**Hand-over: regional purchasing office for technical colleges**

They are tendering for a radio-controlled tracked robot platform, supplied as a kit. Students build it, bolt their own sensors and arms to it, and drive it over grass, gravel and rough yards. The framework is for 500 kits a year.

What they need:

- Payload 11.3 kg, fixed to the top. Top and ends must take our accessory pattern: a 14 mm hole, with 4 mm holes on 16 mm and 32 mm squares.
- A brisk walk on the flat, at least 1.4 m/s, and turning on the spot.
- A 25 degree bank with full payload, for a minute at a time.
- 35 mm clear under the body.
- 45 minutes of mixed driving on one battery. The colleges already own slide-on 20 V, 6 Ah tool packs, about 114 x 74 x 68 mm and 0.6 kg. Changing one must need no tools.
- It has to fit a store shelf bay 550 mm long, 430 mm wide and 210 mm high, and weigh no more than 8 kg with its battery, so that one student can lift it.
- Students will jam a track and hold the stick over. That must not break or burn anything.
- Showers and wet grass, days up to 25 °C. No wading.
- Assembly and repair with hand tools. The tender scores spares, so a damaged piece must be replaceable by itself.

The price ceiling is 900 euros without battery, so our factory cost should stay near 450 euros.

On our side: we are a robotics-kit maker. Tooling money is released only for small parts that we need at least a thousand a year. Nobody is free to skim or sort stock, so it is used as delivered.

---

**What the bank and the jammed track ask for**

I plan on 6.8 kg for the robot. With 11.3 kg on top that is 18.1 kg, or 178 N. A 25 degree bank needs 178 x sin 25 = 75 N, 38 N a track. Turning on the spot needs about as much: with friction 0.8, a contact length of 336 mm and tracks 324 mm apart, each track pulls 0.8 x 178 x 336 / (4 x 324) = 37 N.

The harshest case is the jam. The drive's peak torque then goes into the track, and in one of the two directions of travel the tight run passes round the idler and loads it twice.

**Sprocket size comes from the ground clearance**

The motors are 38 mm across at their widest. With 2 mm of air beneath them the floor's top lies 21 mm below the axles, and its screw heads end 29.7 mm below. At 24 mm pitch, a 14-tooth sprocket puts the axle 63.1 mm up and leaves 33 mm, which is too little. Sixteen teeth put it at 70.8 mm and leave 41 mm.

One turn moves the track 16 x 24 = 384 mm, a lever of 61 mm. The bank then needs 38 N x 0.061 m = 2.3 N m a side, plus drag.

I choose a bought 71.2:1 planetary gear motor of 260 rpm, which I rate at 3 N m and 6 A. It gives 260 / 60 x 0.384 = 1.66 m/s unloaded and, while cold, leaves 0.7 N m for drag. Half the speed would double the torque but miss the walking pace.

**Two long motors in a narrow hull**

Each motor is 139 mm long behind its face. End to end they need 278 mm between the inner walls, where I have 182 mm. That would make the robot 477 mm wide against a limit of 430. So they lie at diagonally opposite corners, and one inner plate, turned half round, serves both sides.

Each side has two walls. If the gearbox alone carried the sprocket, a 164 N pull would act 71 mm from its face and bend the 7 mm hexagonal shaft to about 326 MPa. A bearing in the outer wall cuts the overhang to 38 mm and the bending stress to about 174 MPa.

**A box of flat plates**

The hull takes about 0.4 m² of 6 mm plate. In ABS that is 2.5 kg; in aluminium it would be 6.5 kg and put the robot near 11 kg. Aluminium of 2 mm would be light enough, but it gives a bearing no seat and a screw no edge to bite. A moulded hull is barred by the tooling rule. So the plates are routed from ABS sheet, which also serves the price.

The plates join by split tabs. Two prongs enter a 7.8 x 6.7 mm hole, and a No. 8 screw of 4.2 mm cuts its thread in the 3.2 mm slit between them. The sheet is not skimmed, so the holes accept 6 ± 0.25 mm, and the prongs are 5.6 mm long to end below the thinnest face. The tab holes in deck and floor are chamfered, because all the walls' tabs must find them at once.

**Tracks without a tensioner**

Each track has 44 moulded links of glass-filled nylon with a rubber-like tread moulded on. M4 x 55 screws are the pins, so any link can be replaced. At 44,000 links a year a mould is justified.

A sliding idler would need slots in both walls in place of round bearing seats. I fix the axles and control the links instead: their holes are 23.85 mm apart, so that on full-size pins even the shortest links pull out to 24 mm. With thin pins a new track is up to 12 mm too long. The sprocket's tooth flanks open at 42 degrees, and a worn track rides up them. Sprockets are flat 5 mm acetal, routed, with no tool to pay for.

Between the sprockets a 5 mm acetal guide runs on the pins. Without it a stone could push the lower run up between the axles. Its rails end in 25 degree ramps, so that a lifted pin slides down. Eight aluminium stand-offs carry the two guides.

**The idler shaft in a jam**

The controller limits the motor to 19.5 A, about 10 N m by estimate. That is 10 / 0.061 = 164 N in the track and up to 327 N on the idler. The shaft is cold-drawn stainless bar of 7.98 mm: 327 x 38 / 49.9 = 249 MPa at the outer bearing, against about 415 MPa at yield. The bearings are 31 mm apart, so the outer one takes 327 x 69 / 31 = 728 N, of about 1.3 kN that it bears at rest. The chamfers leave 22 x 4.8 mm of ABS to bear it, so that is 7 MPa, where ABS yields at about 40 MPa.

All four axles share one spacer, one turned aluminium clamp hub, one sprocket and one steel load ring, which saves part numbers and spares.

**Changing the battery**

The pack sits in a bought dock on one inner wall. It slides 78 mm forward, moves inward and lifts out through a deck opening of 144 x 288 mm. A hinged door closes it, held by two turn latches. It opens 138 degrees, until its port cover meets the upright.

A load bolted across the door must come off first. Loose nuts under the deck would need a spanner, and a hand below it. So the deck ports before and behind the door have M4 brass inserts in their 32 mm squares. We press them in from below, so that a screw pulls on their flanges and not on the fit. The kit must also hold eight M4 x 25 thumb screws, not in the model yet, long enough for a 13 mm spacer, which clears the door's handle, and a 6 mm foot. The other six deck ports keep plain holes.

**Current, leads and water**

The pack's dock switches the supply and trips at 40 A; two controllers at 19.5 A take 39 A, and their 6 V supplies, fully loaded, at least 0.6 A more. Whether the tolerances fit into the rest is to be worked out; if not, the controllers' limit must come down. The controllers are our own boards in moulded cases (1,000 a year, just enough for tooling), because they must also guard the motors' temperature. The receiver is bought.

Leads pass through windows in the inner walls and lie on a strip above the turning shafts. All in-line plugs rest on the left strip, off the floor and away from the door's seam. The dock's switch port faces down in a recess. Floor slots let out water and the air of the motors' fans.

**Building and repairing it**

1. Fit motors, idler shafts and electrics to the inner walls, and join these with the end plates.
2. Add strips and outer walls, which already carry their stand-offs, then bearings, spacers and hubs.
3. Screw on the floor, plug the leads together, and fit switch and deck.
4. Pin each track round its sprockets and guide on the bench, and slide the whole onto hubs and stand-offs.
5. Press in the port covers; the battery goes in last.

At the front the track's pins stand 13 mm ahead of the wall's edge, so a nut can be reached there.

**Check against the brief**

- Size: met, 484 x 381 x 188 mm in a bay of 550 x 430 x 210 mm.
- Mass: met as drawn, 6.8 kg planned; adding up the pieces gives nearer 7.1 kg, of 8 kg allowed. Stronger motors, brakes, fuses and stop button may together add 0.9 kg at most.
- Payload 11.3 kg: the static load is small for shafts and bearings, as all 178 N on one idler is just over half of a jam's 327 N; the loaded deck is to be tested. A drop of 50 mm with full payload may bend an idler shaft, which yields near 545 N; a stronger steel for it is to be worked out.
- Speed: 1.66 m/s unloaded at 20 V, for the 1.4 m/s asked; laden speed to be tested, also on a low pack.
- Turning on the spot: with full payload and friction 0.8 it takes 2.3 N m. Cold motors give 3 N m; hot ones hold about 1.7 N m, so there it is missed. For this and the bank we need motors that when hot still give 2.5 N m plus drag for a minute, as the whole may then weigh 11.3 + 8 = 19.3 kg, at the same speed and with the same peak torque. Their size, weight and price are to be worked out; motor and brake together have 178 mm, from the motor's face to the opposite idler shaft. Real grip is to be tested.
- Bank: missed with hot motors, whose 1.7 N m is enough for 18 degrees before drag. Cold ones give 3 N m for the 2.3 N m needed; the tracks' drag is to be tested.
- Clearance: met, 41 mm for the 35 mm asked.
- 45 minutes: 6 Ah / 8 A = 0.75 h, with no reserve. After 18 minutes at 4 A each, though, these motors hold only 3.4 A, so the new ones must carry 4 A throughout. The current that holds the brakes open makes it a miss, unless it fits within these 8 A; to be tested.
- Jammed track: by calculation the idler shaft and bearing seats hold a steady pull. The gearbox and the rest of the drive are to be tested, as is the cut-off after 2 s, whose firmware is still to be written.
- Showers at 25 °C: to be tested; the door has no seal, and needs one if water reaches the electrics.
- Accessory pattern: met, with nine ports on top and three at each end. The treads stand 2 mm above the deck, the door's handle 12 mm and the outer walls' uprights 48.5 mm. So a wide flat load needs spacers, and at mid-length it must fit into the 240 mm between the uprights. Tool pack: its size fits; the buyer must still name the make, as slides and contacts differ.
- Tool-free battery change: met while the load leaves the door free to open. A load across the door must come off first, which goes by hand if only the eight thumb screws hold it; their hold on the bank is to be tested. A load that is also bolted to other ports still needs tools: a miss, for which those ports need inserts and thumb screws too.
- Hand tools and single spares: met in layout; pressing in the bearings is to be tried with students. A tread is replaced with its link.
- Cost: not costed; before release it must be worked out against the 450 euros, new motors and brakes included. Routed unskimmed sheet, the shared inner plate and the four equal axle stacks serve it.

There is no brake, no separate fuse, and no stop button other than the rocker switch. Each motor needs a spring-applied brake with clearly more than 2.5 N m at the sprocket, which would only hold a robot at rest, or 18 kg can run down the bank when the power goes. Each red lead from the dock needs a fuse that passes a jam's 19.5 A, as the 40 A cut-out is too high for one lead. A latching stop button, in series with the rocker, must stay within reach beside any load. Places for the button, and for the fuses close to the dock, are still to be worked out. With no tensioner, a badly worn track can skip a tooth and then needs new links.

The model below has none of these changes yet. Motors, brakes, fuses and stop button all hold up its release.

design.py (build123d, millimetres) builds the pieces and their assembly, and ends with product, the parts list, where each made piece names the folder of its shop programs. Its other words: bodies: what moves as one, the first standing still; joins: how the copies of a body hold; joints: a tree, each at 0 in the pose drawn; after: joints that move first; holds_by: the pair that keeps a setting, or hand, or load; stops: copies that meet at the end of a range; couples: gears, screws, belts and cables; rolls: how it runs on the floor; cables: drawn only; order: each copy with the way it comes from, and how far; show: about six seconds of the product at work; along: threaded on before the wire is fixed; carries: the load of its use; yearly: how many are made in a year; spec: the ratings, loads, sizes and flows of such a product; drives: what moves each axis; tools: tool points with their payload. Part 1 of 2:

FILE: design.py
"""T: a radio-controlled tracked platform of routed ABS plates, driven by two gear motors.

x runs across, y along (the front is -y), z up. The robot's right side, with the switch and the hinges, is -x.
The running gear of the left side is that of the right side, turned half round about z.
"""

import math

from build123d import *


# ---- Tracks
PITCH = 24
TEETH = 16
STRAIGHT_LINKS = 14
TOOTH_ANGLE = 360 / TEETH
PITCH_R = PITCH / 2 / math.sin(math.radians(TOOTH_ANGLE / 2))
RUN_R = PITCH / 2 / math.tan(math.radians(TOOTH_ANGLE / 2))  # from an axle to the pins of a straight run
AXLE_Y = STRAIGHT_LINKS * PITCH / 2
TRACK_X = 162
LINK_W = 48
SHOE_W, SHOE_L = 39, 15.4
SHOE_IN, SHOE_OUT = 4.2, 1.5  # inner and outer face of a link's body, from its pins
KNUCKLE_R = 4
MID_KNUCKLE_W = 23.6
KNUCKLE_PLAY = 0.25
PIN_D, PIN_L, PIN_HOLE = 4, 55, 4.2
PITCH_SCATTER = 0.05  # of a moulded link
HOLE_PITCH = PITCH - (PIN_HOLE - PIN_D) + PITCH_SCATTER  # of the conditioned nylon. Pulled, the shortest links on full-size pins lie a pitch apart: no track is too tight
GROOVE_W = 6.2  # at its roof. Sprockets and guide run in it, on the pins' plain shanks; it takes sheet up to 5.7 thick
GROOVE_TOP, ROOF_PLAY = 3, 0.25  # its roof is flat over the pins, and arches over the sprocket's tooth
LUG_IN, LUG_X, LUG_L = 10.5, 9, 8.4  # a guide lug on each side of the groove, which keeps the rail 8.4 deep
LUG_POCKET_X, LUG_POCKET, LUG_POCKET_DEPTH = 7.1, (1.4, 5.4), 8
FLARE_FROM, FLARE_ANGLE = 8, 35  # the lugs' faces catch a rail that comes down 3 off the middle
WINDOW_W, WINDOW_Y = 4.6, (-3.5, 9.8)
WEB_X, WEB_L, WEB_TOP = SHOE_W / 2 + 0.2, 6.2, 2.8  # a solid web ties each outer knuckle to the shoe, over all the width that they share
WEB_POCKET = (3.4, 1.3)
CORE_INSET, CORE_TOP = 1.6, 6  # the raised core that the tread is moulded round
KEY_X, KEY_POCKET = 6, (2.4, 7.6)  # in the core, over each lug; the tread keys into it
LINK_RIB, CELL_END = 1.4, 1.2  # the cells end blunt, so that the mould has no knife edge
LINK_DRAFT, GROOVE_DRAFT = 1.5, 3
TREAD_TOP, TREAD_VALLEY, TREAD_NOTCH = 10.5, 8.7, 7.4
TREAD_DRAFT = 7
AXLE_Z = RUN_R + TREAD_TOP

# ---- Sprockets and guides
SPROCKET_T = 5
TIP_R = 64
SEAT_R, FLANK_ANGLE = PIN_D / 2 + 0.15, 42  # the tooth gap, for a bare M4 pin
SPROCKET_WINDOW = [(31, 4.5), (41, 10.5), (47.5, 7)]  # half of one of the eight, as radius and width
GUIDE_T = 5
GUIDE_H = RUN_R - PIN_D / 2 - 0.1
GUIDE_CLEAR_R = TIP_R + 2
# The rails end like skis, the lower one sooner: a pin that a stone lifts by up to 11 slides down the ramp, and meets the nose head on only at 20
GUIDE_RAMP_Y, GUIDE_RAMP_ANGLE, GUIDE_RAMP_R, GUIDE_NOSE_R = (105, 85), 25, 15, 8
GUIDE_WINDOW_Y, GUIDE_WINDOW_Z, GUIDE_WINDOW_CHAMFER = 76, 47, 19
STANDOFF_Y, STANDOFF_Z = 87, (-8.5, 44.5)
STANDOFF_D, STANDOFF_TAP = 8, 11
TOMMY_HOLE = 3  # across a stand-off: a 2.5 mm key holds it while its screws are turned

# ---- Body; heights count from the axles
PLATE = 6
THIN = 3.2
FLOOR = -21  # top of the bottom plate; air passes between it and the motors
WALL_H = 84
CEILING = FLOOR + WALL_H
MID = FLOOR + WALL_H / 2
OUTER_X, INNER_X, END_Y = 123, 94, 196  # middle planes of the walls
OUTER_FACE, OUTER_BACK = OUTER_X + PLATE / 2, OUTER_X - PLATE / 2
INNER_FACE, INNER_BACK = INNER_X - PLATE / 2, INNER_X + PLATE / 2
END_BACK = END_Y - PLATE / 2
DECK_TOP = AXLE_Z + CEILING + PLATE
DECK_X, DECK_Y = 130, 208.5
DECK_QUARTER = [(24, 199), (28, 203), (108, 203), (113.5, DECK_Y), (OUTER_FACE, DECK_Y), (DECK_X, DECK_Y - 4)]
SIDE_TAB_Y = (-127, -43.5, 43.5, 127)
END_TAB_X = (-INNER_X, -38, 38, INNER_X)
CORNER_TAB_Z = (MID - 28, MID + 28)
EAR_BASE, EAR_TIP, EAR_TOP, EAR_PORT_Z = 31.5, 27, 117.5, 94
FRONT_Y, FRONT_HOLE_Y = -216, -208
NOSE_Y, NOSE_ROOT_Y, NOSE_H, NOSE_PORT_Y = 245, 215, 30, 224
INNER_TOP = 46  # between the towers that reach the deck
NUT_NOTCH = (8, 7.4)  # depth and height, in the inner plates' ends: room for the nuts of the outer end ports
CABLE_WINDOW, CABLE_WINDOW_Z, CABLE_WINDOWS = (16, 12), 29.5, 11
STRIP_Z, STRIP_TAB_Y, STRIP_TAB = 20, (-182, -48, 48, 182), 8
PLAY = 0.1  # a side, between two routed edges
SHEET_TOLERANCE = 0.25  # of the thickness, as the sheet is bought; it is not faced
SHEET_PLAY, THIN_PLAY = SHEET_TOLERANCE + PLAY, 0.2  # a side, where a plate's or a strip's raw faces enter another plate
# Slots in the floor let out rain and the air of the motors' fans; fresh air enters by those in the middle, beside the pack
VENT_W, VENT_L = 4, 40
MOTOR_VENT_X, MIDDLE_VENT_X, DRAIN_Y = (*range(-40, 41, 10), 60, 70, 80), range(10, 51, 10), 84
ROUTED_R = 1.6  # inside corners and the reliefs beside tabs, for a 3 mm cutter
RELIEF_D, RELIEF_IN = 2, 0.7  # drilled in the corners of square holes

# ---- Split tabs: two prongs, between which a No. 8 truss screw cuts its thread
TAB_W, TAB_H = 7.6, 5.6  # they end below the face of the thinnest sheet
TAB_HOLE = (TAB_W + 2 * PLAY, PLATE + 2 * SHEET_PLAY)
TAB_LEAD, CHAMFER_TIP = 0.6, 1.5  # lead-in of the holes in deck and bottom plate, and the radius of its corners
SLIT_W, SLIT_DEPTH = 3.2, 7.5
TRUSS_D, TRUSS_L, TRUSS_HEAD_D, TRUSS_HEAD_H = 4.2, 12.7, 10.2, 2.7

PORT_D, PORT_HOLE, SMALL_SQUARE, LARGE_SQUARE = 14, 4.1, 16, 32
DECK_PORT_X, DECK_PORT_Y, END_PORT_X = 96, 167.5, 72
INSERT_D, INSERT_L, INSERT_FLANGE = 5.6, 5, (8, 1)  # M4, for the thumb screws of a load across the door; it ends below the face of the thinnest sheet
INSERT_SEAT = 5.52  # a press fit in ABS
COVER_W, COVER_H, COVER_RIM, COVER_RECESS = 40, 2.6, 2.6, 0.8
BARB, BARB_WALL, BARB_W, BARB_L = 0.5, 1.2, 7, 2.4
BARB_R = PORT_D / 2 - 0.1
BARB_DEPTH = PLATE + 0.4  # its back is a 45 degree ramp, which grips thick sheet too and lets the cover be prised out
PEG_D, PEG_L = 3.8, 3

# ---- Door
DOOR_X, DOOR_Y, DOOR_CHAMFER = 72, 144, 9
DOOR_GAP = 0.7  # the door's lower edge swings 0.3 outward as it rises
HINGE_Y, HINGE_PITCH, HINGE_REACH, HINGE_H, HINGE_R = 104, 8, 8, 4.2, 3.9
HINGE_W = HINGE_PITCH - 0.3
DOOR_OPEN = 138
LATCH_X, LATCH_Y, LATCH_L, LATCH_W = 80, 103.5, 25, 12
LATCH_LEAD = 0.6  # chamfer under a latch bar, by which it rides onto the door
DOOR_STOP_W = 22
HANDLE_X, HANDLE_L, HANDLE_H, HANDLE_CHAMFER, HANDLE_TAB_Y = 59, 39, 12, 5, 11
SWITCH_X, SWITCH_Y = -(OUTER_X + INNER_X) / 2, -63.5
SWITCH_WINDOW = (17, 23)
SWITCH_CUTOUT, SWITCH_PANEL = (12.9, 19.4), 1.8  # for a 21 x 15 snap-in rocker switch in a panel of 1.25 to 2 mm
SWITCH_REBATE = (16, 25)  # under the mount, down to that thickness
MOUNT_L, MOUNT_TAB = 30, 21
ROCKER_Z, ROCKER_SWING = 0.5, 20

# ---- Axles; lengths count outward from the middle of the robot
REX_AF, REX_D, REX_CHAMFER = 7, 7.98, 0.7  # 8 mm REX: a 7 mm hexagon with its corners rounded
BEARING_D, BEARING_BORE, BEARING_W, FLANGE_D, FLANGE_W, RACE_D = 22, 8, 7, 25, 1.5, 12.4  # F608-2RS
BALL_ROW, BALL_R = (7.4, FLANGE_W - BEARING_W / 2), 2
BEARING_SEAT = 21.92  # a press fit in ABS
SPACER_D, SPACER_BORE, SPACER_L = 10, 8.1, 12
SPACER_X = OUTER_FACE + FLANGE_W
HUB_X = SPACER_X + SPACER_L
SPROCKET_X = TRACK_X - SPROCKET_T / 2
HUB_L = SPROCKET_X - HUB_X
HUB_D, HUB_FLANGE, HUB_NECK_D, HUB_COLLAR_D, HUB_COLLAR = 31.5, 7.5, 13, 26, 9.5
HUB_PILOT_D, HUB_PILOT, HUB_AF = 13.8, SPROCKET_T + 1.5, 7.05  # the pilot centres both sprocket and load ring
HUB_MOUTH = 4.3  # radius of the bore's lead-in
HUB_SLIT, HUB_SLIT_DEPTH = 1.5, 12
PINCH_X, PINCH_SEAT, PINCH_BORE = 7.5, 4.5, 7.5
RING_D, RING_T, RING_HOLE = 32, 2, 4.3
RING_HOLE_R = SMALL_SQUARE / math.sqrt(2)
IDLER_L, IDLER_STUB = 88, 2.5
IDLER_X = INNER_FACE - FLANGE_W - IDLER_STUB
IDLER_FLATS = IDLER_X + IDLER_L - HUB_X + 0.5  # milled on round bar, and only under the hub: both bearings lie on round journals
CLIP_GROOVE_D, CLIP_GROOVE_W, CLIP_T = 6, 0.75, 0.7  # DIN 6799 - 6
M4, M4_CLEAR, M4_PILOT = 4, 4.3, 3.3
WIDE_WASHER, PIN_WASHER = (11, 1), (8, 0.5)  # outside diameter, thickness
PIN_SEAT = LINK_W / 2 + PIN_WASHER[1]
STANDOFF_L = TRACK_X - GUIDE_T / 2 - OUTER_FACE - WIDE_WASHER[1]

# ---- Gear motor, from its face backward
MOTOR_SHAFT_L, SHAFT_ROOT, MOTOR_TAP = 80, 10, 9
GEARBOX_D, GEARBOX_L, MOTOR_FACE_L = 36, 50.5, 11
CAN_D, CAN_END, SLEEVE_D, SLEEVE = 35.5, 119, 38, (56.5, 91)
CAP_D, MOTOR_L, VENT_AT = 37.5, 139, 104
STRAP_X = INNER_FACE - 44  # on the gearbox, away from the hot can, and between the holes of the end ports
STRAP_BORE, STRAP_MOUTH = GEARBOX_D + 0.3, 14
STRAP_W, STRAP_TOP, STRAP_TIP, STRAP_TAB_Y = 49.5, 38, 11, 16
STRAP_WINDOW, STRAP_WINDOW_Z = (17, 10), 28

# ---- Electrics, on the 32 mm squares of the inner plates
DOCK_Y, RECEIVER_Y, CONTROLLER_Y = 32, -64, (64, 0)
UNIT_Z = 18  # the pack passes 2 over the floor, and 8 under the door for the nuts of its port
DOCK_W, DOCK_H, DOCK_BASE, DOCK_ENDS, DOCK_POCKET_END = 67, 25, 3, (-43, 68), 31
DOCK_SPACER_W = 42
RAIL_W, RAIL_NECK, RAIL_Z = 50, 42, (9, 17)  # the slide of 20 V tool packs
PACK_L, PACK_W, PACK_H, PACK_END = 114, 74, 50, 46
LATCH_NOTCH = (-40, -34)  # where the pack's catch drops into the dock
BLADE_L, BLADE_T, BLADE_H, BLADE_PITCH, BLADE_Z = 10, 1, 6, 24, 12.5  # the dock's contacts
OUTLET_Z, SWITCH_PORT_X = 12, 52
PORT_RECESS = (18, 3, 10)  # in the dock's side, round the switch port
SCREW_SEAT = 7  # of controllers and receiver: a 16 mm screw forms full thread through all of the plate
CASE_W, CASE_WALL, CASE_BASE_H, CASE_H, CASE_POST_R = 40, 1.5, 3.5, 21.5, 4
CASE_EAR = SCREW_SEAT - CASE_BASE_H
BOARD_Z, BOARD_T, BOARD_GAP, BOARD_LEDGE = 5.4, 1.6, 0.25, 1.2
BOARD_TOP = BOARD_Z + BOARD_T
CASE_DRAFT = 1
LEAD_Z, TONGUE_W, TONGUE_T, TONGUE_DRAFT = 12, 19.6, 1.4, 3  # the leads leave a controller between a tongue of the base and the cover
LEAD_SQUEEZE = 0.2  # by which their seats grip them, and keep pull off the solder and splashes out
LEAD_X = 15  # the leads' pads on the board, and their places across it
SUPPLY_PADS, SIGNAL_PADS, MOTOR_PADS = (-1.4, -6.2), (2.2, 5, 7.8), (2.6, -2.6)
LEAD_HOLE = 2.15  # for the 16 AWG leads
RECEIVER_L, RECEIVER_W, RECEIVER_H = 43, 40, 10
CHANNEL_X, CHANNEL_PITCH = 15, 3.4

# ---- Plugs and leads
BULLET_D, BULLET_L = 5.4, 22
XT90, XT30, SERVO_PLUG, SWITCH_PLUG = (21, 10, 16), (10.2, 5.2, 20), (8, 2.6, 8), (7.5, 5, 2)  # width, height, length outside the socket
SHELF_X, SHELF_TOP = -SWITCH_X, STRIP_Z + THIN / 2  # all in-line plugs lie on the left cable strip: off the floor, and clear of the door's seam
XT30_X, XT30_Y, XT30_Z = [SHELF_X + 6 * k for k in (-1, 0, 1)], 64, SHELF_TOP + XT30[0] / 2
BULLET_X, BULLET_Y, BULLET_Z = [SHELF_X + 3 * s for s in (-1, 1)], (128, -128), SHELF_TOP + BULLET_D / 2
WIRE_D, SIGNAL_D = 2.6, 1.3

BASE = (Align.CENTER, Align.CENTER, Align.MIN)
HANG = (Align.CENTER, Align.CENTER, Align.MAX)
SIGNS = (-1, 1)


# ---------------------------------------------------------------- features that the plates share

def outline(points):
    """A polygon through the points, whichever way round they run."""
    area = sum(a[0] * b[1] - b[0] * a[1] for a, b in zip(points, points[1:] + points[:1]))
    return points if area > 0 else points[::-1]


def all_round(quarter):
    """The four mirrored quarters of an outline, from the one that runs from +y to +x."""
    half = quarter + [(x, -y) for x, y in quarter[::-1]]
    return outline(half + [(-x, y) for x, y in half[::-1]])


def corners_at(sketch, points):
    return [v for v in sketch.vertices() if any(math.hypot(v.X - x, v.Y - y) < 0.01 for x, y in points)]


def slits(places, depth):
    with Locations(*places):
        SlotOverall(2 * depth, SLIT_W, rotation=90, mode=Mode.SUBTRACT)


def split_tabs(places):
    """A pair of prongs at each place, pointing along its y, with a relief at each root so that the shoulder seats."""
    half, lead = TAB_W / 2, 0.5
    with Locations(*places):
        Polygon((-half, 0), (half, 0), (half, TAB_H - lead), (half - lead, TAB_H), (lead - half, TAB_H), (-half, TAB_H - lead), align=None)
        with GridLocations(TAB_W + 2 * ROUTED_R, 0, 2, 1):
            Circle(ROUTED_R, mode=Mode.SUBTRACT)
    slits(places, SLIT_DEPTH)


def square_holes(places, length, width):
    """Rectangular holes whose corners are drilled out."""
    with Locations(*places):
        Rectangle(length, width, mode=Mode.SUBTRACT)
        with GridLocations(length - 2 * RELIEF_IN, width - 2 * RELIEF_IN, 2, 2):
            Circle(RELIEF_D / 2, mode=Mode.SUBTRACT)


def tab_holes(places):
    square_holes(places, *TAB_HOLE)


def tab_leads(places):
    """Chamfers the tab holes on the upper face, so that all the walls' tabs find them at once."""
    with BuildSketch(Plane.XY.offset(PLATE)) as mouths, Locations(*places):
        RectangleRounded(*[size + 2 * TAB_LEAD for size in TAB_HOLE], CHAMFER_TIP)
    extrude(mouths.sketch, amount=-2 * TAB_LEAD, taper=45, mode=Mode.SUBTRACT)


def holes(places, diameter):
    with Locations(*places):
        Circle(diameter / 2, mode=Mode.SUBTRACT)


def square(side, x=0, y=0):
    return [(x + i * side / 2, y + j * side / 2) for i in SIGNS for j in SIGNS]


def ports(places, squares=(SMALL_SQUARE, LARGE_SQUARE)):
    holes(places, PORT_D)
    holes([p for x, y in places for side in squares for p in square(side, x, y)], PORT_HOLE)


def strip_slots():
    with Locations(*[(y, STRIP_Z) for y in STRIP_TAB_Y]):
        SlotCenterToCenter(STRIP_TAB + 2 * PLAY, THIN + 2 * THIN_PLAY, mode=Mode.SUBTRACT)


def switch_notch(x):
    """The step in a wall's top edge on which the switch mount lies."""
    with Locations((x, CEILING)):
        Rectangle(MOUNT_TAB + 2 * PLAY, 2 * (THIN + THIN_PLAY), mode=Mode.SUBTRACT)
        with Locations((0, -THIN - THIN_PLAY)), GridLocations(MOUNT_TAB + 2 * PLAY - 2 * ROUTED_R, 0, 2, 1):
            Circle(ROUTED_R, mode=Mode.SUBTRACT)


def lead_in(part, diameter):
    """Chamfers the bearing seats on the side from which the bearings are pushed in."""
    rims = part.edges().filter_by(GeomType.CIRCLE).group_by(Axis.Z)[-1]
    chamfer([e for e in rims if abs(2 * e.radius - diameter) < 0.01], 0.4)


def at(x, y, angle=0):
    return Location((x, y), angle)


# ---------------------------------------------------------------- plates

WALL_TABS = (
    [at(s * OUTER_X, y, 90) for s in SIGNS for y in (-END_Y, *SIDE_TAB_Y, END_Y)]
    + [at(s * INNER_X, y, 90) for s in SIGNS for y in SIDE_TAB_Y]
    + [at(x, s * END_Y) for s in SIGNS for x in END_TAB_X]
)
STRAP_TABS = [at(s * STRAP_X, s * AXLE_Y + t * STRAP_TAB_Y, 90) for s in SIGNS for t in SIGNS]
DECK_PORTS = [(i * DECK_PORT_X, j * DECK_PORT_Y) for i in (-1, 0, 1) for j in (-1, 0, 1) if i or j]
LOAD_HOLES = [p for s in SIGNS for p in square(LARGE_SQUARE, 0, s * DECK_PORT_Y)]  # before and behind the door
END_PORTS = [(i * END_PORT_X, MID) for i in (-1, 0, 1)]
HANDLE_TABS = [at(HANDLE_X, s * HANDLE_TAB_Y, 90) for s in SIGNS]
DECK_HINGE_HOLES = [(-DOOR_X - HINGE_REACH, s * HINGE_Y) for s in SIGNS]
DOOR_HINGE_HOLES = [(-DOOR_X + HINGE_REACH, s * HINGE_Y + t * HINGE_PITCH) for s in SIGNS for t in SIGNS]
LATCH_HOLES = [(LATCH_X, s * LATCH_Y) for s in SIGNS]
STANDOFF_HOLES = [(s * STANDOFF_Y, z) for s in SIGNS for z in STANDOFF_Z]
VENTS = (
    [(s * x, s * AXLE_Y) for s in SIGNS for x in MOTOR_VENT_X]
    + [(x, 0) for x in MIDDLE_VENT_X]
    + [(s * SHELF_X, t * DRAIN_Y) for s in SIGNS for t in SIGNS]
)


def door_shape(grow):
    with BuildSketch() as shape:
        Polygon(*all_round([(DOOR_X - DOOR_CHAMFER, DOOR_Y), (DOOR_X, DOOR_Y - DOOR_CHAMFER)]), align=None)
        fillet(shape.vertices(), 6)
        offset(amount=grow)
    return shape.sketch


def make_deck():
    """Drawn upside down, as it is routed."""
    ear = EAR_BASE + 3 * PLAY
    notch = [(DECK_X, ear + 5), (DECK_X - 4, ear + 1), (OUTER_BACK - SHEET_PLAY, ear + 1)]
    with BuildPart() as deck:
        with BuildSketch() as plan:
            Polygon(*all_round(DECK_QUARTER + notch), align=None)
            fillet(corners_at(plan, all_round([*DECK_QUARTER[0:3:2], notch[2]])), ROUTED_R)
            add(door_shape(PLAY), mode=Mode.SUBTRACT)
            with Locations((SWITCH_X, -SWITCH_Y)):
                RectangleRounded(*SWITCH_WINDOW, 2, mode=Mode.SUBTRACT)
            ports(DECK_PORTS)
            holes(LOAD_HOLES, INSERT_SEAT)
            tab_holes(WALL_TABS)
            holes(DECK_HINGE_HOLES + LATCH_HOLES, PORT_HOLE)
        extrude(amount=PLATE)
        tab_leads(WALL_TABS)
    return deck.part


def make_bottom_plate():
    with BuildPart() as bottom:
        with BuildSketch() as plan:
            Polygon(*all_round(DECK_QUARTER), align=None)
            fillet(corners_at(plan, all_round(DECK_QUARTER[0:3:2])), ROUTED_R)
            tab_holes(WALL_TABS)
            tab_holes(STRAP_TABS)
            with Locations(*VENTS):
                SlotOverall(VENT_L, VENT_W, rotation=90, mode=Mode.SUBTRACT)
        extrude(amount=PLATE)
        tab_leads(WALL_TABS + STRAP_TABS)
    return bottom.part


def make_door():
    with BuildPart() as door:
        with BuildSketch():
            add(door_shape(PLAY - DOOR_GAP))
            ports([(0, 0)])
            tab_holes(HANDLE_TABS)
            holes(DOOR_HINGE_HOLES, PORT_HOLE)
        extrude(amount=PLATE)
    return door.part


def outer_outline():
    """The left wall from outside: two holes at the front, the upright in the middle, the pointed nose at the rear."""
    lobe, top, low = DECK_Y + 3 * PLAY, CEILING + PLATE, FLOOR - PLATE
    front = [(FRONT_Y, top), (FRONT_Y, low)]
    nose = [(NOSE_ROOT_Y, low), (NOSE_Y, MID - NOSE_H), (NOSE_Y, MID + NOSE_H), (NOSE_ROOT_Y, top)]
    ear = [(EAR_BASE, CEILING), (EAR_BASE, top), (EAR_TIP, EAR_TOP), (-EAR_TIP, EAR_TOP), (-EAR_BASE, top), (-EAR_BASE, CEILING)]
    with BuildSketch() as side:
        Polygon(*front, (-lobe, low), (-lobe, FLOOR), (lobe, FLOOR), (lobe, low), *nose, (lobe, top), (lobe, CEILING), *ear, (-lobe, CEILING), (-lobe, top), align=None)
        fillet(corners_at(side, front + nose), 5)
        fillet(corners_at(side, ear[2:4]), 3)
        holes([(s * (lobe - ROUTED_R), z) for s in SIGNS for z in (FLOOR, CEILING)] + [(s * (EAR_BASE + ROUTED_R), CEILING) for s in SIGNS], 2 * ROUTED_R)
        tabs = (-END_Y, *SIDE_TAB_Y, END_Y)
        split_tabs([at(y, CEILING) for y in tabs] + [at(y, FLOOR, 180) for y in tabs])
        tab_holes([at(s * END_Y, z, 90) for s in SIGNS for z in CORNER_TAB_Z])
        ports([(0, EAR_PORT_Z), (NOSE_PORT_Y, MID)])
        holes([(FRONT_HOLE_Y, MID + s * LARGE_SQUARE / 2) for s in SIGNS] + STANDOFF_HOLES, PORT_HOLE)
        holes([(s * AXLE_Y, 0) for s in SIGNS], BEARING_SEAT)
        strip_slots()
    return side.sketch


def make_left_plate():
    with BuildPart() as plate:
        extrude(outer_outline(), amount=PLATE)
        lead_in(plate, BEARING_SEAT)
    return plate.part


def make_right_plate():
    with BuildPart() as plate:
        with BuildSketch():
            add(mirror(outer_outline(), Plane.YZ, mode=Mode.PRIVATE))
            switch_notch(-SWITCH_Y)
        extrude(amount=PLATE, dir=(0, 0, 1))
        lead_in(plate, BEARING_SEAT)
    return plate.part


def make_inner_plate():
    """Motor seat at one end, bearing seat at the other."""
    spans = [(y - 9, y + 9) for y in SIDE_TAB_Y]
    spans[1] = (SWITCH_Y - MOUNT_TAB / 2 - 5, spans[1][1])
    towers = [p for a, b in spans for p in ((a - 10, INNER_TOP), (a, CEILING), (b, CEILING), (b + 10, INNER_TOP))]
    with BuildPart() as plate:
        with BuildSketch() as side:
            Polygon(*outline([(-END_BACK, FLOOR), (-END_BACK, INNER_TOP), *towers, (END_BACK, INNER_TOP), (END_BACK, FLOOR)]), align=None)
            fillet(corners_at(side, [p for p in towers if p[1] == INNER_TOP]), 3)
            split_tabs([at(y, CEILING) for y in SIDE_TAB_Y] + [at(y, FLOOR, 180) for y in SIDE_TAB_Y] + [at(s * END_BACK, CORNER_TAB_Z[0], -90 * s) for s in SIGNS])
            with Locations(*[(s * END_BACK, MID + t * LARGE_SQUARE / 2) for s in SIGNS for t in SIGNS]):
                RectangleRounded(2 * NUT_NOTCH[0], NUT_NOTCH[1], ROUTED_R, mode=Mode.SUBTRACT)
            switch_notch(SWITCH_Y)
            ports([(-AXLE_Y, 0)], [SMALL_SQUARE])
            holes([(AXLE_Y, 0)], BEARING_SEAT)
            holes([p for y in (RECEIVER_Y, *CONTROLLER_Y) for p in square(LARGE_SQUARE, y, UNIT_Z)], M4_PILOT)
            with Locations((0, CABLE_WINDOW_Z)), GridLocations(LARGE_SQUARE, 0, CABLE_WINDOWS, 1):
                RectangleRounded(*CABLE_WINDOW, 2, mode=Mode.SUBTRACT)
            strip_slots()
        extrude(amount=PLATE)
        lead_in(plate, BEARING_SEAT)
    return plate.part


def make_end_plate():
    with BuildPart() as plate:
        with BuildSketch():
            with Locations((0, MID)):
                Rectangle(2 * OUTER_BACK, WALL_H)
            split_tabs([at(x, CEILING) for x in END_TAB_X] + [at(x, FLOOR, 180) for x in END_TAB_X] + [at(s * OUTER_BACK, z, -90 * s) for s in SIGNS for z in CORNER_TAB_Z])
            tab_holes([at(s * INNER_X, CORNER_TAB_Z[0], 90) for s in SIGNS])
            ports(END_PORTS)
        extrude(amount=PLATE)
    return plate.part


def make_track_guide():
    """A frame between the sprockets; its lower rail carries the robot on the track, its upper rail holds the return run."""
    y, z, c = GUIDE_WINDOW_Y, GUIDE_WINDOW_Z, GUIDE_WINDOW_CHAMFER
    upper, lower = GUIDE_RAMP_Y
    slope = math.tan(math.radians(GUIDE_RAMP_ANGLE))
    end = [(upper, GUIDE_H), (AXLE_Y, GUIDE_H - (AXLE_Y - upper) * slope), (AXLE_Y, (AXLE_Y - lower) * slope - GUIDE_H), (lower, -GUIDE_H)]
    rails = outline(end + [(-u, v) for u, v in end[::-1]])
    with BuildPart() as guide:
        with BuildSketch() as side:
            Polygon(*rails, align=None)
            holes([(s * AXLE_Y, 0) for s in SIGNS], 2 * GUIDE_CLEAR_R)
            fillet([v for v in side.vertices() if abs(v.X) > upper + 1], GUIDE_NOSE_R)
            fillet(corners_at(side, rails), GUIDE_RAMP_R)
            window = all_round([(y - c, z), (y, z - c)])
            Polygon(*window, align=None, mode=Mode.SUBTRACT)
            fillet(corners_at(side, window), 3)
            holes(STANDOFF_HOLES, PORT_HOLE)
        extrude(amount=GUIDE_T)
    return guide.part


def make_motor_strap():
    """An arch whose feet curl under the gearbox, and carry the motor clear of the floor."""
    half, shoulder = STRAP_W / 2, 10
    with BuildPart() as strap:
        with BuildSketch() as side:
            Polygon((-half, FLOOR), (half, FLOOR), (half, shoulder), (STRAP_TIP, STRAP_TOP), (-STRAP_TIP, STRAP_TOP), (-half, shoulder), align=None)
            fillet([v for v in side.vertices() if v.Y > 0], 4)
            Circle(STRAP_BORE / 2, mode=Mode.SUBTRACT)
            Rectangle(STRAP_MOUTH, -FLOOR, align=(Align.CENTER, Align.MAX), mode=Mode.SUBTRACT)
            with Locations((0, STRAP_WINDOW_Z)):
                RectangleRounded(*STRAP_WINDOW, 2.5, mode=Mode.SUBTRACT)
            split_tabs([at(s * STRAP_TAB_Y, FLOOR, 180) for s in SIGNS])
        extrude(amount=PLATE)
    return strap.part


def shelf(length, tabs, tab):
    """A strip that fits between the two walls, with a tab into each wall at the places given."""
    gap = OUTER_BACK - INNER_BACK - 2 * SHEET_PLAY
    with BuildSketch() as plan:
        Rectangle(gap, length)
        with Locations(*[(0, y) for y in tabs]):
            Rectangle(gap + 2 * TAB_H, tab)
        holes([(s * gap / 2, y + t * (tab / 2 + ROUTED_R)) for y in tabs for s in SIGNS for t in SIGNS], 2 * ROUTED_R)
    return plan.sketch


def make_cable_strip():
    """Keeps the leads off the turning shafts."""
    with BuildPart() as strip:
        extrude(shelf(2 * END_BACK - 1, STRIP_TAB_Y, STRIP_TAB), amount=THIN)
    return strip.part


def switch_rebate():
    with BuildSketch() as plan:
        RectangleRounded(*SWITCH_REBATE, 2)
    return plan.sketch


def make_switch_mount():
    """Drawn upside down: the switch's wings spring out in the rebate."""
    with BuildPart() as mount:
        with BuildSketch():
            add(shelf(MOUNT_L, [0], MOUNT_TAB))
            square_holes([at(0, 0)], *SWITCH_CUTOUT)
        extrude(amount=THIN)
        extrude(Plane.XY.offset(SWITCH_PANEL) * switch_rebate(), amount=THIN, mode=Mode.SUBTRACT)
    return mount.part


def make_dock_spacer():
    with BuildPart() as spacer:
        with BuildSketch():
            RectangleRounded(DOCK_SPACER_W, DOCK_SPACER_W, 4)
            holes(square(LARGE_SQUARE), M4_CLEAR)
        extrude(amount=PLATE)
    return spacer.part


def make_handle():
    with BuildPart() as handle:
        with BuildSketch() as side:
            Rectangle(HANDLE_L, HANDLE_H, align=(Align.CENTER, Align.MIN))
            chamfer(side.vertices().group_by(Axis.Y)[-1], HANDLE_CHAMFER)
            fillet([v for v in side.vertices() if v.Y > 0], 2)
            split_tabs([at(s * HANDLE_TAB_Y, 0, 180) for s in SIGNS])
        extrude(amount=PLATE)
    return handle.part


def make_latch_bar():
    with BuildPart() as bar:
        with BuildSketch() as plan:
            Circle(LATCH_L / 2)
            Rectangle(2 * LATCH_L, LATCH_W, mode=Mode.INTERSECT)
            fillet(plan.vertices().filter_by(lambda v: abs(v.Y) > 1), 1)
            holes([(0, 0)], PORT_HOLE)
        extrude(amount=PLATE)
        chamfer(bar.faces().sort_by(Axis.Z)[-1].outer_wire().edges(), LATCH_LEAD)
    return bar.part


def make_door_stop():
    """Under the deck, on the latch's screw: the door lies on it however it is turned."""
    with BuildPart() as stop:
        with BuildSketch():
            RectangleRounded(DOOR_STOP_W, DOOR_STOP_W, 3)
            holes([(0, 0)], PORT_HOLE)
        extrude(amount=PLATE)
    return stop.part


# ---------------------------------------------------------------- running gear

def make_sprocket():
    flank = math.radians(FLANK_ANGLE)
    root = (-SEAT_R * math.sin(flank), SEAT_R * math.cos(flank))
    mouth = (root[0] + 3 * SEAT_R * math.cos(flank), root[1] + 3 * SEAT_R * math.sin(flank))
    with BuildPart() as sprocket:
        with BuildSketch():
            Circle(TIP_R)
            with PolarLocations(PITCH_R, TEETH, TOOTH_ANGLE / 2):
                Circle(SEAT_R, mode=Mode.SUBTRACT)
                Polygon((root[0], -root[1]), (mouth[0], -mouth[1]), mouth, root, align=None, mode=Mode.SUBTRACT)
            with BuildSketch(mode=Mode.PRIVATE) as window:
                Polygon(*outline(SPROCKET_WINDOW + [(r, -w) for r, w in SPROCKET_WINDOW[::-1]]), align=None)
                fillet(window.vertices(), 2)
            with PolarLocations(0, TEETH // 2, TOOTH_ANGLE):
                add(window.sketch, mode=Mode.SUBTRACT)
            ports([(0, 0)])
        extrude(amount=SPROCKET_T)
    return sprocket.part


def drafted(sketch, low, high, angle):
    """A sketch on z = 0, drawn down to low and up to high, leaning in both ways."""
    extrude(sketch, amount=high, taper=angle)
    extrude(sketch, amount=low, taper=angle)


def link_lugs():
    """One block, which the groove parts in two."""
    with BuildPart() as lugs:
        with BuildSketch():
            RectangleRounded(2 * LUG_X, LUG_L, 1)
        extrude(amount=-LUG_IN, taper=LINK_DRAFT)
    return lugs.part


def link_body():
    """The link's outside: shoe, keyed core for the tread, guide lugs, one knuckle ahead and two behind."""
    inner = MID_KNUCKLE_W / 2 + KNUCKLE_PLAY
    reach = HOLE_PITCH / 2 - SHOE_L / 2 + 1
    with BuildPart() as link:
        with BuildSketch(mode=Mode.PRIVATE) as shoe:
            Rectangle(SHOE_W, SHOE_L)
        drafted(shoe.sketch, -SHOE_IN, SHOE_OUT, LINK_DRAFT)
        with BuildSketch(Plane.XY.offset(SHOE_OUT)):
            Rectangle(SHOE_W - 2 * CORE_INSET, SHOE_L - 2 * CORE_INSET)
        extrude(amount=CORE_TOP - SHOE_OUT, taper=TREAD_DRAFT)
        with BuildSketch(Plane.XY.offset(CORE_TOP)), GridLocations(2 * KEY_X, 0, 2, 1):
            RectangleRounded(*KEY_POCKET, 0.8)
        extrude(amount=SHOE_OUT - CORE_TOP, taper=GROOVE_DRAFT, mode=Mode.SUBTRACT)
        add(link_lugs())
        with BuildSketch(Plane.YZ), Locations((HOLE_PITCH / 2, 0)):
            Circle(KNUCKLE_R)
            Rectangle(reach + CORE_INSET, 2 * KNUCKLE_R, align=(Align.MAX, Align.CENTER))
        extrude(amount=MID_KNUCKLE_W / 2, both=True)
        for s in SIGNS:
            with BuildSketch(Plane.YZ.offset(s * inner)), Locations((-HOLE_PITCH / 2, 0)):
                Circle(KNUCKLE_R)
            extrude(amount=s * (LINK_W / 2 - inner))
            with BuildSketch(Plane.YZ.offset(s * inner)), Locations((-HOLE_PITCH / 2, -KNUCKLE_R)):
                Rectangle(WEB_L, KNUCKLE_R + WEB_TOP, align=(Align.MIN, Align.MIN))
            extrude(amount=s * (WEB_X - inner))
        add(link_groove(), mode=Mode.SUBTRACT)
        add(link_window(), mode=Mode.SUBTRACT)
    return link.part


def make_track_link():
    x0, x1, y1 = GROOVE_W / 2 + 1.8, SHOE_W / 2 - 1.7, SHOE_L / 2 - 1.5
    cells = [
        [(x0, -y1), (8, -y1), (12.3, -2.1), (12.3, 2.1), (8, y1), (x0, y1)],
        [(12.3 + LINK_RIB, -2), (x1 - CELL_END, -4.1), (x1, -4.1), (x1, 4.1), (x1 - CELL_END, 4.1), (12.3 + LINK_RIB, 2)],
        *[[(11.2, s * y1), (11.2, s * (y1 - CELL_END)), (13.1, s * 3.3), (15.6, s * (y1 - CELL_END)), (15.6, s * y1)] for s in SIGNS],
    ]
    upper_cells = [  # the large cells go on up into the raised core, beside the lugs
        [(LUG_X + 0.3, -3.3), (10.6, -3.3), (12, -2), (12, 2), (10.6, 3.3), (LUG_X + 0.3, 3.3)],
        [(14, -1.8), (16.3, -3.5), (16.3, 3.5), (14, 1.8)],
    ]
    with BuildPart() as link:
        add(link_body())
        for s in SIGNS:
            for cell in cells:
                with BuildSketch(Plane.XY.offset(-SHOE_IN)):
                    Polygon(*outline([(s * x, y) for x, y in cell]), align=None)
                add(extrude(amount=SHOE_IN, taper=LINK_DRAFT, mode=Mode.PRIVATE) - link_lugs(), mode=Mode.SUBTRACT)
            for cell in upper_cells:
                with BuildSketch():
                    Polygon(*outline([(s * x, y) for x, y in cell]), align=None)
                extrude(amount=CORE_TOP - CORE_INSET, taper=GROOVE_DRAFT, mode=Mode.SUBTRACT)
        with BuildSketch(Plane.XY.offset(-LUG_IN)), GridLocations(2 * LUG_POCKET_X, 0, 2, 1):
            RectangleRounded(*LUG_POCKET, 0.5)
        extrude(amount=LUG_POCKET_DEPTH, taper=1, mode=Mode.SUBTRACT)
        with BuildSketch(Plane.XY.offset(SHOE_OUT)), Locations((0, -SHOE_L / 2)), GridLocations(WEB_X + MID_KNUCKLE_W / 2, 0, 2, 1):
            Rectangle(*WEB_POCKET, align=(Align.CENTER, Align.MAX))
        extrude(amount=KNUCKLE_R, taper=-LINK_DRAFT, mode=Mode.SUBTRACT)
        with BuildSketch(Plane.YZ), GridLocations(HOLE_PITCH, 0, 2, 1):
            Circle(PIN_HOLE / 2)
        extrude(amount=LINK_W, both=True, mode=Mode.SUBTRACT)
    return link.part


def link_groove():
    """Flared between the lugs, and arched over the sprocket's rim."""
    draft, flare, mouth = math.tan(math.radians(GROOVE_DRAFT)), math.tan(math.radians(FLARE_ANGLE)), -LUG_IN - 1
    throat = GROOVE_W / 2 + (KNUCKLE_R + FLARE_FROM) * draft
    wall = [(throat - (mouth + FLARE_FROM) * flare, mouth), (throat, -FLARE_FROM), (GROOVE_W / 2, KNUCKLE_R)]
    with BuildPart() as groove:
        with BuildSketch(Plane.XZ):
            Polygon(*wall, *[(-x, z) for x, z in wall[::-1]], align=None)
        extrude(amount=PITCH, both=True)
        with BuildSketch(Plane.YZ), Locations((0, -RUN_R)):
            Circle(TIP_R + ROOF_PLAY)
            Rectangle(2 * PITCH, RUN_R + GROOVE_TOP, align=(Align.CENTER, Align.MIN))
        extrude(amount=LINK_W, both=True, mode=Mode.INTERSECT)
    return groove.part


def link_window():
    """The slot through link and tread, by which dirt leaves the groove."""
    with BuildPart() as window:
        with BuildSketch(Plane.XY.offset(GROOVE_TOP)), Locations((0, sum(WINDOW_Y) / 2)):
            Rectangle(WINDOW_W, WINDOW_Y[1] - WINDOW_Y[0])
        extrude(amount=TREAD_TOP, taper=-GROOVE_DRAFT)
    return window.part


def make_tread():
    edge, row = SHOE_W / 2, SHOE_L / 2
    blocks = [[(3.2, row), (9.6, row), (12.6, 2.7), (6.2, 2.7)], [(12.2, row), (edge, row), (edge, 2.7), (15.2, 2.7)]]
    with BuildPart() as tread:
        with BuildSketch(Plane.XY.offset(SHOE_OUT)):
            Rectangle(SHOE_W - 0.2, SHOE_L - 0.2)
        pad = extrude(amount=TREAD_TOP - SHOE_OUT, taper=TREAD_DRAFT)
        split(bisect_by=Plane.XY.offset(TREAD_VALLEY), keep=Keep.BOTTOM)
        for block in blocks:
            for s, t in square(2):
                with BuildSketch(Plane.XY.offset(TREAD_VALLEY)):
                    Polygon(*outline([(s * x, t * y) for x, y in block]), align=None)
                add(extrude(amount=TREAD_TOP - TREAD_VALLEY, taper=TREAD_DRAFT, mode=Mode.PRIVATE) & pad)
        with BuildSketch(Plane.XY.offset(TREAD_VALLEY)):  # the deep channel: between the inner blocks, and out between the rows to a point
            Polygon(*all_round([(3, row + 1), (3, row), (6, 2.5), (13.2, 2.5), (14.6, 0.2)]), align=None)
        extrude(amount=TREAD_NOTCH - TREAD_VALLEY, taper=TREAD_DRAFT, mode=Mode.SUBTRACT)
        for room in (link_body(), link_groove(), link_window()):
            add(room, mode=Mode.SUBTRACT)
    return tread.part


# Each link's place in a track about the middle between its axles: a straight run, half a turn, and the same again
LINKS = [
    Rot(half, 0, 0) * place
    for half in (0, 180)
    for place in [Pos(0, AXLE_Y - PITCH * k, RUN_R) for k in range(STRAIGHT_LINKS)]
    + [Pos(0, -AXLE_Y, 0) * Rot(TOOTH_ANGLE * k, 0, 0) * Pos(0, 0, RUN_R) for k in range(TEETH // 2)]
]
PINS = [link * Pos(0, PITCH / 2, 0) * Rot(0, -90, 0) for link in LINKS]  # z points to the pin's head


def make_track_pins():
    screw = cap_screw(PIN_L)
    return Compound([pin * Pos(0, 0, PIN_SEAT) * screw for pin in PINS])


def rex_bar(length, flats):
    """A bar with both ends chamfered, and REX flats back from its far end."""
    with BuildPart() as bar:
        Cylinder(REX_D / 2, length, align=BASE)
        chamfer(bar.edges().filter_by(GeomType.CIRCLE), REX_CHAMFER)
        with BuildSketch(Plane.XY.offset(length)):
            Circle(REX_D)
            RegularPolygon(REX_AF / 2, 6, major_radius=False, mode=Mode.SUBTRACT)
        extrude(amount=-flats, mode=Mode.SUBTRACT)
    return bar.part


def make_idler_shaft():
    with BuildPart() as shaft:
        add(rex_bar(IDLER_L, IDLER_FLATS))
        with BuildSketch(Plane.XY.offset(IDLER_STUB)):
            Circle(REX_D)
            Circle(CLIP_GROOVE_D / 2, mode=Mode.SUBTRACT)
        extrude(amount=-CLIP_GROOVE_W, mode=Mode.SUBTRACT)
    return shaft.part


def make_spacer():
    with BuildPart() as spacer:
        Cylinder(SPACER_D / 2, SPACER_L, align=BASE)
        Cylinder(SPACER_BORE / 2, SPACER_L, align=BASE, mode=Mode.SUBTRACT)
    return spacer.part


HUB_PROFILE = [  # radius, length
    (HUB_COLLAR_D / 2 - 0.4, 0), (HUB_COLLAR_D / 2, 0.4), (HUB_COLLAR_D / 2, HUB_COLLAR), (HUB_NECK_D / 2, HUB_COLLAR),
    (HUB_NECK_D / 2, HUB_L - HUB_FLANGE), (HUB_D / 2, HUB_L - HUB_FLANGE), (HUB_D / 2, HUB_L - 0.4), (HUB_D / 2 - 0.4, HUB_L),
    (HUB_PILOT_D / 2, HUB_L), (HUB_PILOT_D / 2, HUB_L + HUB_PILOT - 0.5), (HUB_PILOT_D / 2 - 0.5, HUB_L + HUB_PILOT),
]


def make_hub():
    """A flange for the sprocket, and a slit collar that two screws draw onto the shaft's flats."""
    across = Plane.XZ.offset(-PINCH_SEAT)
    with BuildPart() as hub:
        with BuildSketch(Plane.XZ):
            Polygon((0, HUB_MOUTH), (HUB_MOUTH, 0), *HUB_PROFILE, (0, HUB_L + HUB_PILOT), align=None)
        revolve(axis=Axis.Z)
        with BuildSketch():
            RegularPolygon(HUB_AF / 2, 6, major_radius=False)
        extrude(amount=HUB_L + HUB_PILOT, mode=Mode.SUBTRACT)
        with Locations(*[(x, y, HUB_L) for x, y in square(SMALL_SQUARE)]):
            Cylinder(M4 / 2, HUB_FLANGE, align=HANG, mode=Mode.SUBTRACT)
        for diameter, depth in ((PINCH_BORE, -HUB_D), (M4_CLEAR, PINCH_SEAT), (M4, HUB_D)):
            with BuildSketch(across), Locations((-PINCH_X, HUB_COLLAR / 2), (PINCH_X, HUB_COLLAR / 2)):
                Circle(diameter / 2)
            extrude(amount=depth, mode=Mode.SUBTRACT)
        Box(HUB_D, HUB_SLIT, HUB_SLIT_DEPTH, align=BASE, mode=Mode.SUBTRACT)
    return hub.part


def make_load_ring():
    with BuildPart() as ring:
        with BuildSketch():
            Circle(RING_D / 2)
            Circle(PORT_D / 2, mode=Mode.SUBTRACT)
            with PolarLocations(RING_HOLE_R, 8):
                Circle(RING_HOLE / 2, mode=Mode.SUBTRACT)
        extrude(amount=RING_T)
    return ring.part


def make_standoff():
    with BuildPart() as standoff:
        Cylinder(STANDOFF_D / 2, STANDOFF_L, align=BASE)
        Cylinder(M4_PILOT / 2, STANDOFF_L, align=BASE, mode=Mode.SUBTRACT)
        with Locations((0, 0, 0), (0, 0, STANDOFF_L - STANDOFF_TAP)):
            Cylinder(M4 / 2, STANDOFF_TAP, align=BASE, mode=Mode.SUBTRACT)
        with Locations((0, 0, STANDOFF_L / 2)):
            Cylinder(TOMMY_HOLE / 2, STANDOFF_D, rotation=(0, 90, 0), mode=Mode.SUBTRACT)
    return standoff.part


# ---------------------------------------------------------------- moulded fittings

def make_hinge_knuckle():
    """One of three alike: a barrel on the pivot screw, and a foot for one screw. The pivot is the y axis."""
    with BuildPart() as knuckle:
        with BuildSketch(Plane.XZ):
            Circle(HINGE_R)
        extrude(amount=HINGE_W / 2, both=True)
        with BuildSketch(Plane.XY), Locations((HINGE_REACH, 0)):
            Circle(HINGE_W / 2 - 0.1)
            Rectangle(HINGE_REACH - 0.5, HINGE_W - 0.2, align=(Align.MAX, Align.CENTER))
        extrude(amount=-HINGE_H, taper=1)
        with Locations((HINGE_REACH, 0, 0)):
            Cylinder(PORT_HOLE / 2, HINGE_H, align=HANG, mode=Mode.SUBTRACT)
        Cylinder(PIN_HOLE / 2, HINGE_W, rotation=(90, 0, 0), mode=Mode.SUBTRACT)
    return knuckle.part


def make_port_cover():
    """A square cap; two barbed legs snap through the port, and two pegs keep it square."""
    skirt, inside = 1.1, BARB_R - BARB_WALL
    with BuildPart() as cover:
        with BuildSketch():
            RectangleRounded(COVER_W, COVER_W, 2.8)
        extrude(amount=skirt, taper=2)
        extrude(cover.faces().sort_by(Axis.Z)[-1], amount=COVER_H - skirt, taper=42)
        with BuildSketch(Plane.XY.offset(COVER_H)):
            RectangleRounded(COVER_W - 2 * COVER_RIM, COVER_W - 2 * COVER_RIM, 1)
        extrude(amount=-COVER_RECESS, taper=25, mode=Mode.SUBTRACT)
        with BuildPart(mode=Mode.PRIVATE) as legs:
            with BuildSketch(Plane.XZ):
                Polygon((inside - 0.2, 0), (inside, -PLATE - BARB_L), (BARB_R - 0.4, -PLATE - BARB_L), (BARB_R + BARB, -BARB_DEPTH - 0.3),
                        (BARB_R + BARB, -BARB_DEPTH), (BARB_R, BARB - BARB_DEPTH), (BARB_R, 0), align=None)
            revolve(axis=Axis.Z)
            with BuildSketch():
                Rectangle(2 * PORT_D, BARB_W)
            extrude(amount=-2 * PLATE, taper=1, mode=Mode.INTERSECT)
        add(legs.part)
        with BuildSketch(), Locations(*square(SMALL_SQUARE)[::3]):
            Circle(PEG_D / 2)
        extrude(amount=-PEG_L, taper=3)
    return cover.part


# ---------------------------------------------------------------- motor controller

def case_plan(inset):
    """The case's outline, less a wall, and clear of the four corner screws."""
    with BuildSketch() as plan:
        Rectangle(CASE_W - 2 * inset, CASE_W - 2 * inset)
        with Locations(*square(CASE_W)):
            RectangleRounded(CASE_W - LARGE_SQUARE + 2 * (CASE_POST_R + inset), CASE_W - LARGE_SQUARE + 2 * (CASE_POST_R + inset), CASE_POST_R + inset, mode=Mode.SUBTRACT)
    return plan.sketch


def case_flange():
    with BuildSketch() as plan:
        Rectangle(CASE_W, CASE_W)
        chamfer(plan.vertices(), 1.5)
    return plan.sketch


def make_controller_board():
    with BuildPart() as board:
        with BuildSketch():
            add(case_plan(CASE_WALL + BOARD_GAP))
            holes([(-LEAD_X, y) for y in SUPPLY_PADS] + [(LEAD_X, y) for y in MOTOR_PADS], LEAD_HOLE)
        extrude(amount=BOARD_T)
    return board.part


def lead_seats():
    """A round seat for each lead, half in the base's tongue and half in the cover."""
    ends = {-1: [(y, WIRE_D) for y in SUPPLY_PADS] + [(y, SIGNAL_D) for y in SIGNAL_PADS], 1: [(y, WIRE_D) for y in MOTOR_PADS]}
    with BuildPart() as seats:
        for s, leads in ends.items():
            for y, diameter in leads:
                with Locations((s * CASE_W / 2, y, LEAD_Z)):
                    Cylinder((diameter - LEAD_SQUEEZE) / 2, CASE_W - LEAD_X, rotation=(0, 90, 0))
    return seats.part


def tongue_way(play):
    """The tongues' outline, from end to end of the case and up from its joint."""
    with BuildPart() as way:
        with BuildSketch(Plane.YZ):
            Trapezoid(TONGUE_W - 2 * play, LEAD_Z - CASE_BASE_H, 90 - TONGUE_DRAFT, align=(Align.CENTER, Align.MIN))
        extrude(amount=CASE_W, both=True)
    return way.part


def make_controller_base():
    """A tray whose rim carries the board and centres the cover; a tongue at each end shuts the cover's slot under the leads."""
    outer = CASE_W / 2 - PLAY
    inner, rim = outer - TONGUE_T, CASE_W / 2 - CASE_WALL - BOARD_LEDGE
    lean = math.tan(math.radians(CASE_DRAFT))
    tongue = [(outer, CASE_BASE_H), (outer - (LEAD_Z - CASE_BASE_H) * lean, LEAD_Z), (inner + (LEAD_Z - BOARD_Z) * lean, LEAD_Z), (inner, BOARD_Z), (rim, BOARD_Z), (rim, CASE_BASE_H)]
    with BuildPart() as base:
        with BuildSketch(Plane.XZ):
            for s in SIGNS:
                Polygon(*outline([(s * x, z) for x, z in tongue]), align=None)
        extrude(amount=TONGUE_W, both=True)
        add(Pos(0, 0, CASE_BASE_H) * tongue_way(0.15), mode=Mode.INTERSECT)
        add(lead_seats(), mode=Mode.SUBTRACT)
        extrude(Plane.XY.offset(CASE_BASE_H) * case_flange(), amount=-CASE_BASE_H, taper=CASE_DRAFT)
        extrude(Plane.XY.offset(CASE_BASE_H) * case_plan(CASE_WALL + BOARD_GAP), amount=BOARD_Z - CASE_BASE_H, taper=CASE_DRAFT)
        extrude(Plane.XY.offset(BOARD_Z) * case_plan(CASE_WALL + BOARD_GAP + BOARD_LEDGE), amount=CASE_WALL - BOARD_Z, taper=CASE_DRAFT, mode=Mode.SUBTRACT)
        with BuildSketch(Plane.XY.offset(CASE_BASE_H)), Locations(*square(LARGE_SQUARE)):
            Circle(M4_CLEAR / 2 + 0.1)
        extrude(amount=-CASE_BASE_H, taper=CASE_DRAFT, mode=Mode.SUBTRACT)
    return base.part


def lead_slots():
    with BuildPart() as slots:
        add(tongue_way(0))
        add(Pos(0, 0, -CASE_BASE_H) * lead_seats())
    return slots.part

def make_controller_cover():
    """A step in its wall holds the board down; its end walls press the leads into their seats."""
    height = CASE_H - CASE_BASE_H
    with BuildPart() as cover:
        extrude(case_flange(), amount=CASE_EAR, taper=CASE_DRAFT)
        extrude(case_plan(0.2), amount=height, taper=CASE_DRAFT)
        extrude(case_plan(CASE_WALL), amount=BOARD_TOP - CASE_BASE_H, taper=CASE_DRAFT, mode=Mode.SUBTRACT)
        extrude(case_plan(CASE_WALL + BOARD_LEDGE - 0.2), amount=height - CASE_WALL, taper=CASE_DRAFT, mode=Mode.SUBTRACT)
        add(lead_slots(), mode=Mode.SUBTRACT)
        with BuildSketch(), Locations(*square(LARGE_SQUARE)):
            Circle(M4_CLEAR / 2 + 0.1)
        extrude(amount=CASE_EAR, taper=CASE_DRAFT, mode=Mode.SUBTRACT)
    return cover.part


# ---------------------------------------------------------------- bought parts

def cap_screw(length):
    """ISO 4762, M4."""
    with BuildPart() as screw:
        with BuildSketch(Plane.XZ):
            Polygon((0, -length), (1.55, -length), (2, 0.45 - length), (2, 0), (3.5, 0), (3.5, 3.6), (3.15, 4), (0, 4), align=None)
        revolve(axis=Axis.Z)
        with BuildSketch(Plane.XY.offset(4)):
            RegularPolygon(1.5, 6, major_radius=False)
        extrude(amount=-2.2, mode=Mode.SUBTRACT)
    return screw.part


def make_truss_screw():
    rim = TRUSS_HEAD_D / 2
    with BuildPart() as screw:
        with BuildSketch(Plane.XZ):
            with BuildLine():
                Polyline((0, TRUSS_HEAD_H), (0, -TRUSS_L), (0.4, -TRUSS_L), (TRUSS_D / 2, 3 - TRUSS_L), (TRUSS_D / 2, 0), (rim, 0), (rim, 0.7))
                RadiusArc((rim, 0.7), (1.2, TRUSS_HEAD_H), -6)
                Line((1.2, TRUSS_HEAD_H), (0, TRUSS_HEAD_H))
            make_face()
        revolve(axis=Axis.Z)
        for plane in (Plane.XZ, Plane.YZ):
            with BuildSketch(plane):
                Polygon((-0.7, 0.3), (0.7, 0.3), (2.6, 3), (-2.6, 3), align=None)
            extrude(amount=0.5, both=True, mode=Mode.SUBTRACT)
    return screw.part


def make_locknut():
    """ISO 10511, M4."""
    with BuildPart() as nut:
        with BuildSketch(Plane.XZ):
            Polygon((2, 0), (3.45, 0), (4.2, 0.45), (4.2, 2.75), (3.3, 3.2), (3.3, 4.4), (2.8, 5), (2, 5), align=None)
        revolve(axis=Axis.Z)
        with BuildSketch():
            RegularPolygon(3.5, 6, major_radius=False)
        extrude(amount=5, mode=Mode.INTERSECT)
    return nut.part


def make_load_insert():
    """Pressed into the deck from below; the flange's seat is z = 0."""
    diameter, thickness = INSERT_FLANGE
    with BuildPart() as insert:
        Cylinder(INSERT_D / 2, INSERT_L, align=BASE)
        Cylinder(diameter / 2, thickness, align=HANG)
        with Locations((0, 0, -thickness)):
            Cylinder(M4 / 2, thickness + INSERT_L, align=BASE, mode=Mode.SUBTRACT)
    return insert.part


def washer(diameter, thickness):
    with BuildPart() as disc:
        Cylinder(diameter / 2, thickness, align=BASE)
        Cylinder(M4_CLEAR / 2, thickness, align=BASE, mode=Mode.SUBTRACT)
    return disc.part


def make_e_clip():
    with BuildPart() as clip:
        with BuildSketch():
            Circle(6)
            Circle(CLIP_GROOVE_D / 2, mode=Mode.SUBTRACT)
            Polygon((1.4, -2.63), (7, -3), (7, 3), (1.4, 2.63), align=None, mode=Mode.SUBTRACT)
        extrude(amount=CLIP_T)
    return clip.part


def make_bearing_outer():
    """Outer ring, balls and seals; the flange's seat is z = 0."""
    with BuildPart() as ring:
        with BuildSketch(Plane.XZ):
            back, seal = FLANGE_W - BEARING_W, 9.4
            Polygon((RACE_D / 2, back + 0.4), (seal, back + 0.4), (seal, back), (BEARING_D / 2 - 0.3, back), (BEARING_D / 2, back + 0.3), (BEARING_D / 2, 0),
                    (FLANGE_D / 2, 0), (FLANGE_D / 2, FLANGE_W), (seal, FLANGE_W), (seal, FLANGE_W - 0.4), (RACE_D / 2, FLANGE_W - 0.4), align=None)
            with Locations(BALL_ROW):
                Circle(BALL_R)
        revolve(axis=Axis.Z)
    return ring.part


def make_bearing_inner():
    with BuildPart() as ring:
        with Locations((0, 0, FLANGE_W)):
            Cylinder(RACE_D / 2 - 0.03, BEARING_W, align=HANG)
            Cylinder(BEARING_BORE / 2, BEARING_W, align=HANG, mode=Mode.SUBTRACT)
        with Locations((0, 0, BALL_ROW[1])):
            Torus(BALL_ROW[0], BALL_R + 0.02, mode=Mode.SUBTRACT)
    return ring.part


def make_gear_motor():
    """Face, three-stage gearbox, vented can with its flux sleeve, encoder cap. The face is z = 0."""
    steps = [(GEARBOX_D, GEARBOX_L), (32, GEARBOX_L + 3), (CAN_D, SLEEVE[0]), (SLEEVE_D, SLEEVE[1]), (CAN_D, CAN_END), (CAP_D, MOTOR_L)]
    with BuildPart() as motor:
        start = 0
        for diameter, end in steps:
            with Locations((0, 0, -start)):
                Cylinder(diameter / 2, end - start, align=HANG)
            start = end
        with PolarLocations(16, 4):
            Box(4, 20, MOTOR_FACE_L, align=(Align.MIN, Align.CENTER, Align.MAX), mode=Mode.SUBTRACT)
        Cylinder(HUB_PILOT_D / 2, 2, align=BASE)
        with Locations((0, 0, -SHAFT_ROOT)):
            Cylinder(4.03, SHAFT_ROOT + 2, align=BASE, mode=Mode.SUBTRACT)
        with Locations(*square(SMALL_SQUARE)):
            Cylinder(M4 / 2, MOTOR_TAP, align=HANG, mode=Mode.SUBTRACT)
        for angle in range(45, 360, 90):
            with BuildSketch(Plane.YZ.rotated((0, 0, angle)).offset(CAN_D / 2 - 3)), Locations((0, -VENT_AT)):
                SlotOverall(14, 5.5)
            extrude(amount=4, mode=Mode.SUBTRACT)
        with Locations((11, 0, -MOTOR_L)):
            Box(5, 10, 6, align=BASE, mode=Mode.SUBTRACT)  # the encoder's socket
    return motor.part


def make_motor_shaft():
    with BuildPart() as shaft:
        add(rex_bar(MOTOR_SHAFT_L, MOTOR_SHAFT_L))
        with Locations((0, 0, 2)):
            Cylinder(4, SHAFT_ROOT + 2, align=HANG)
    return shaft.part


BLADES = [Pos(DOCK_POCKET_END, s * BLADE_PITCH / 2, BLADE_Z) for s in SIGNS]
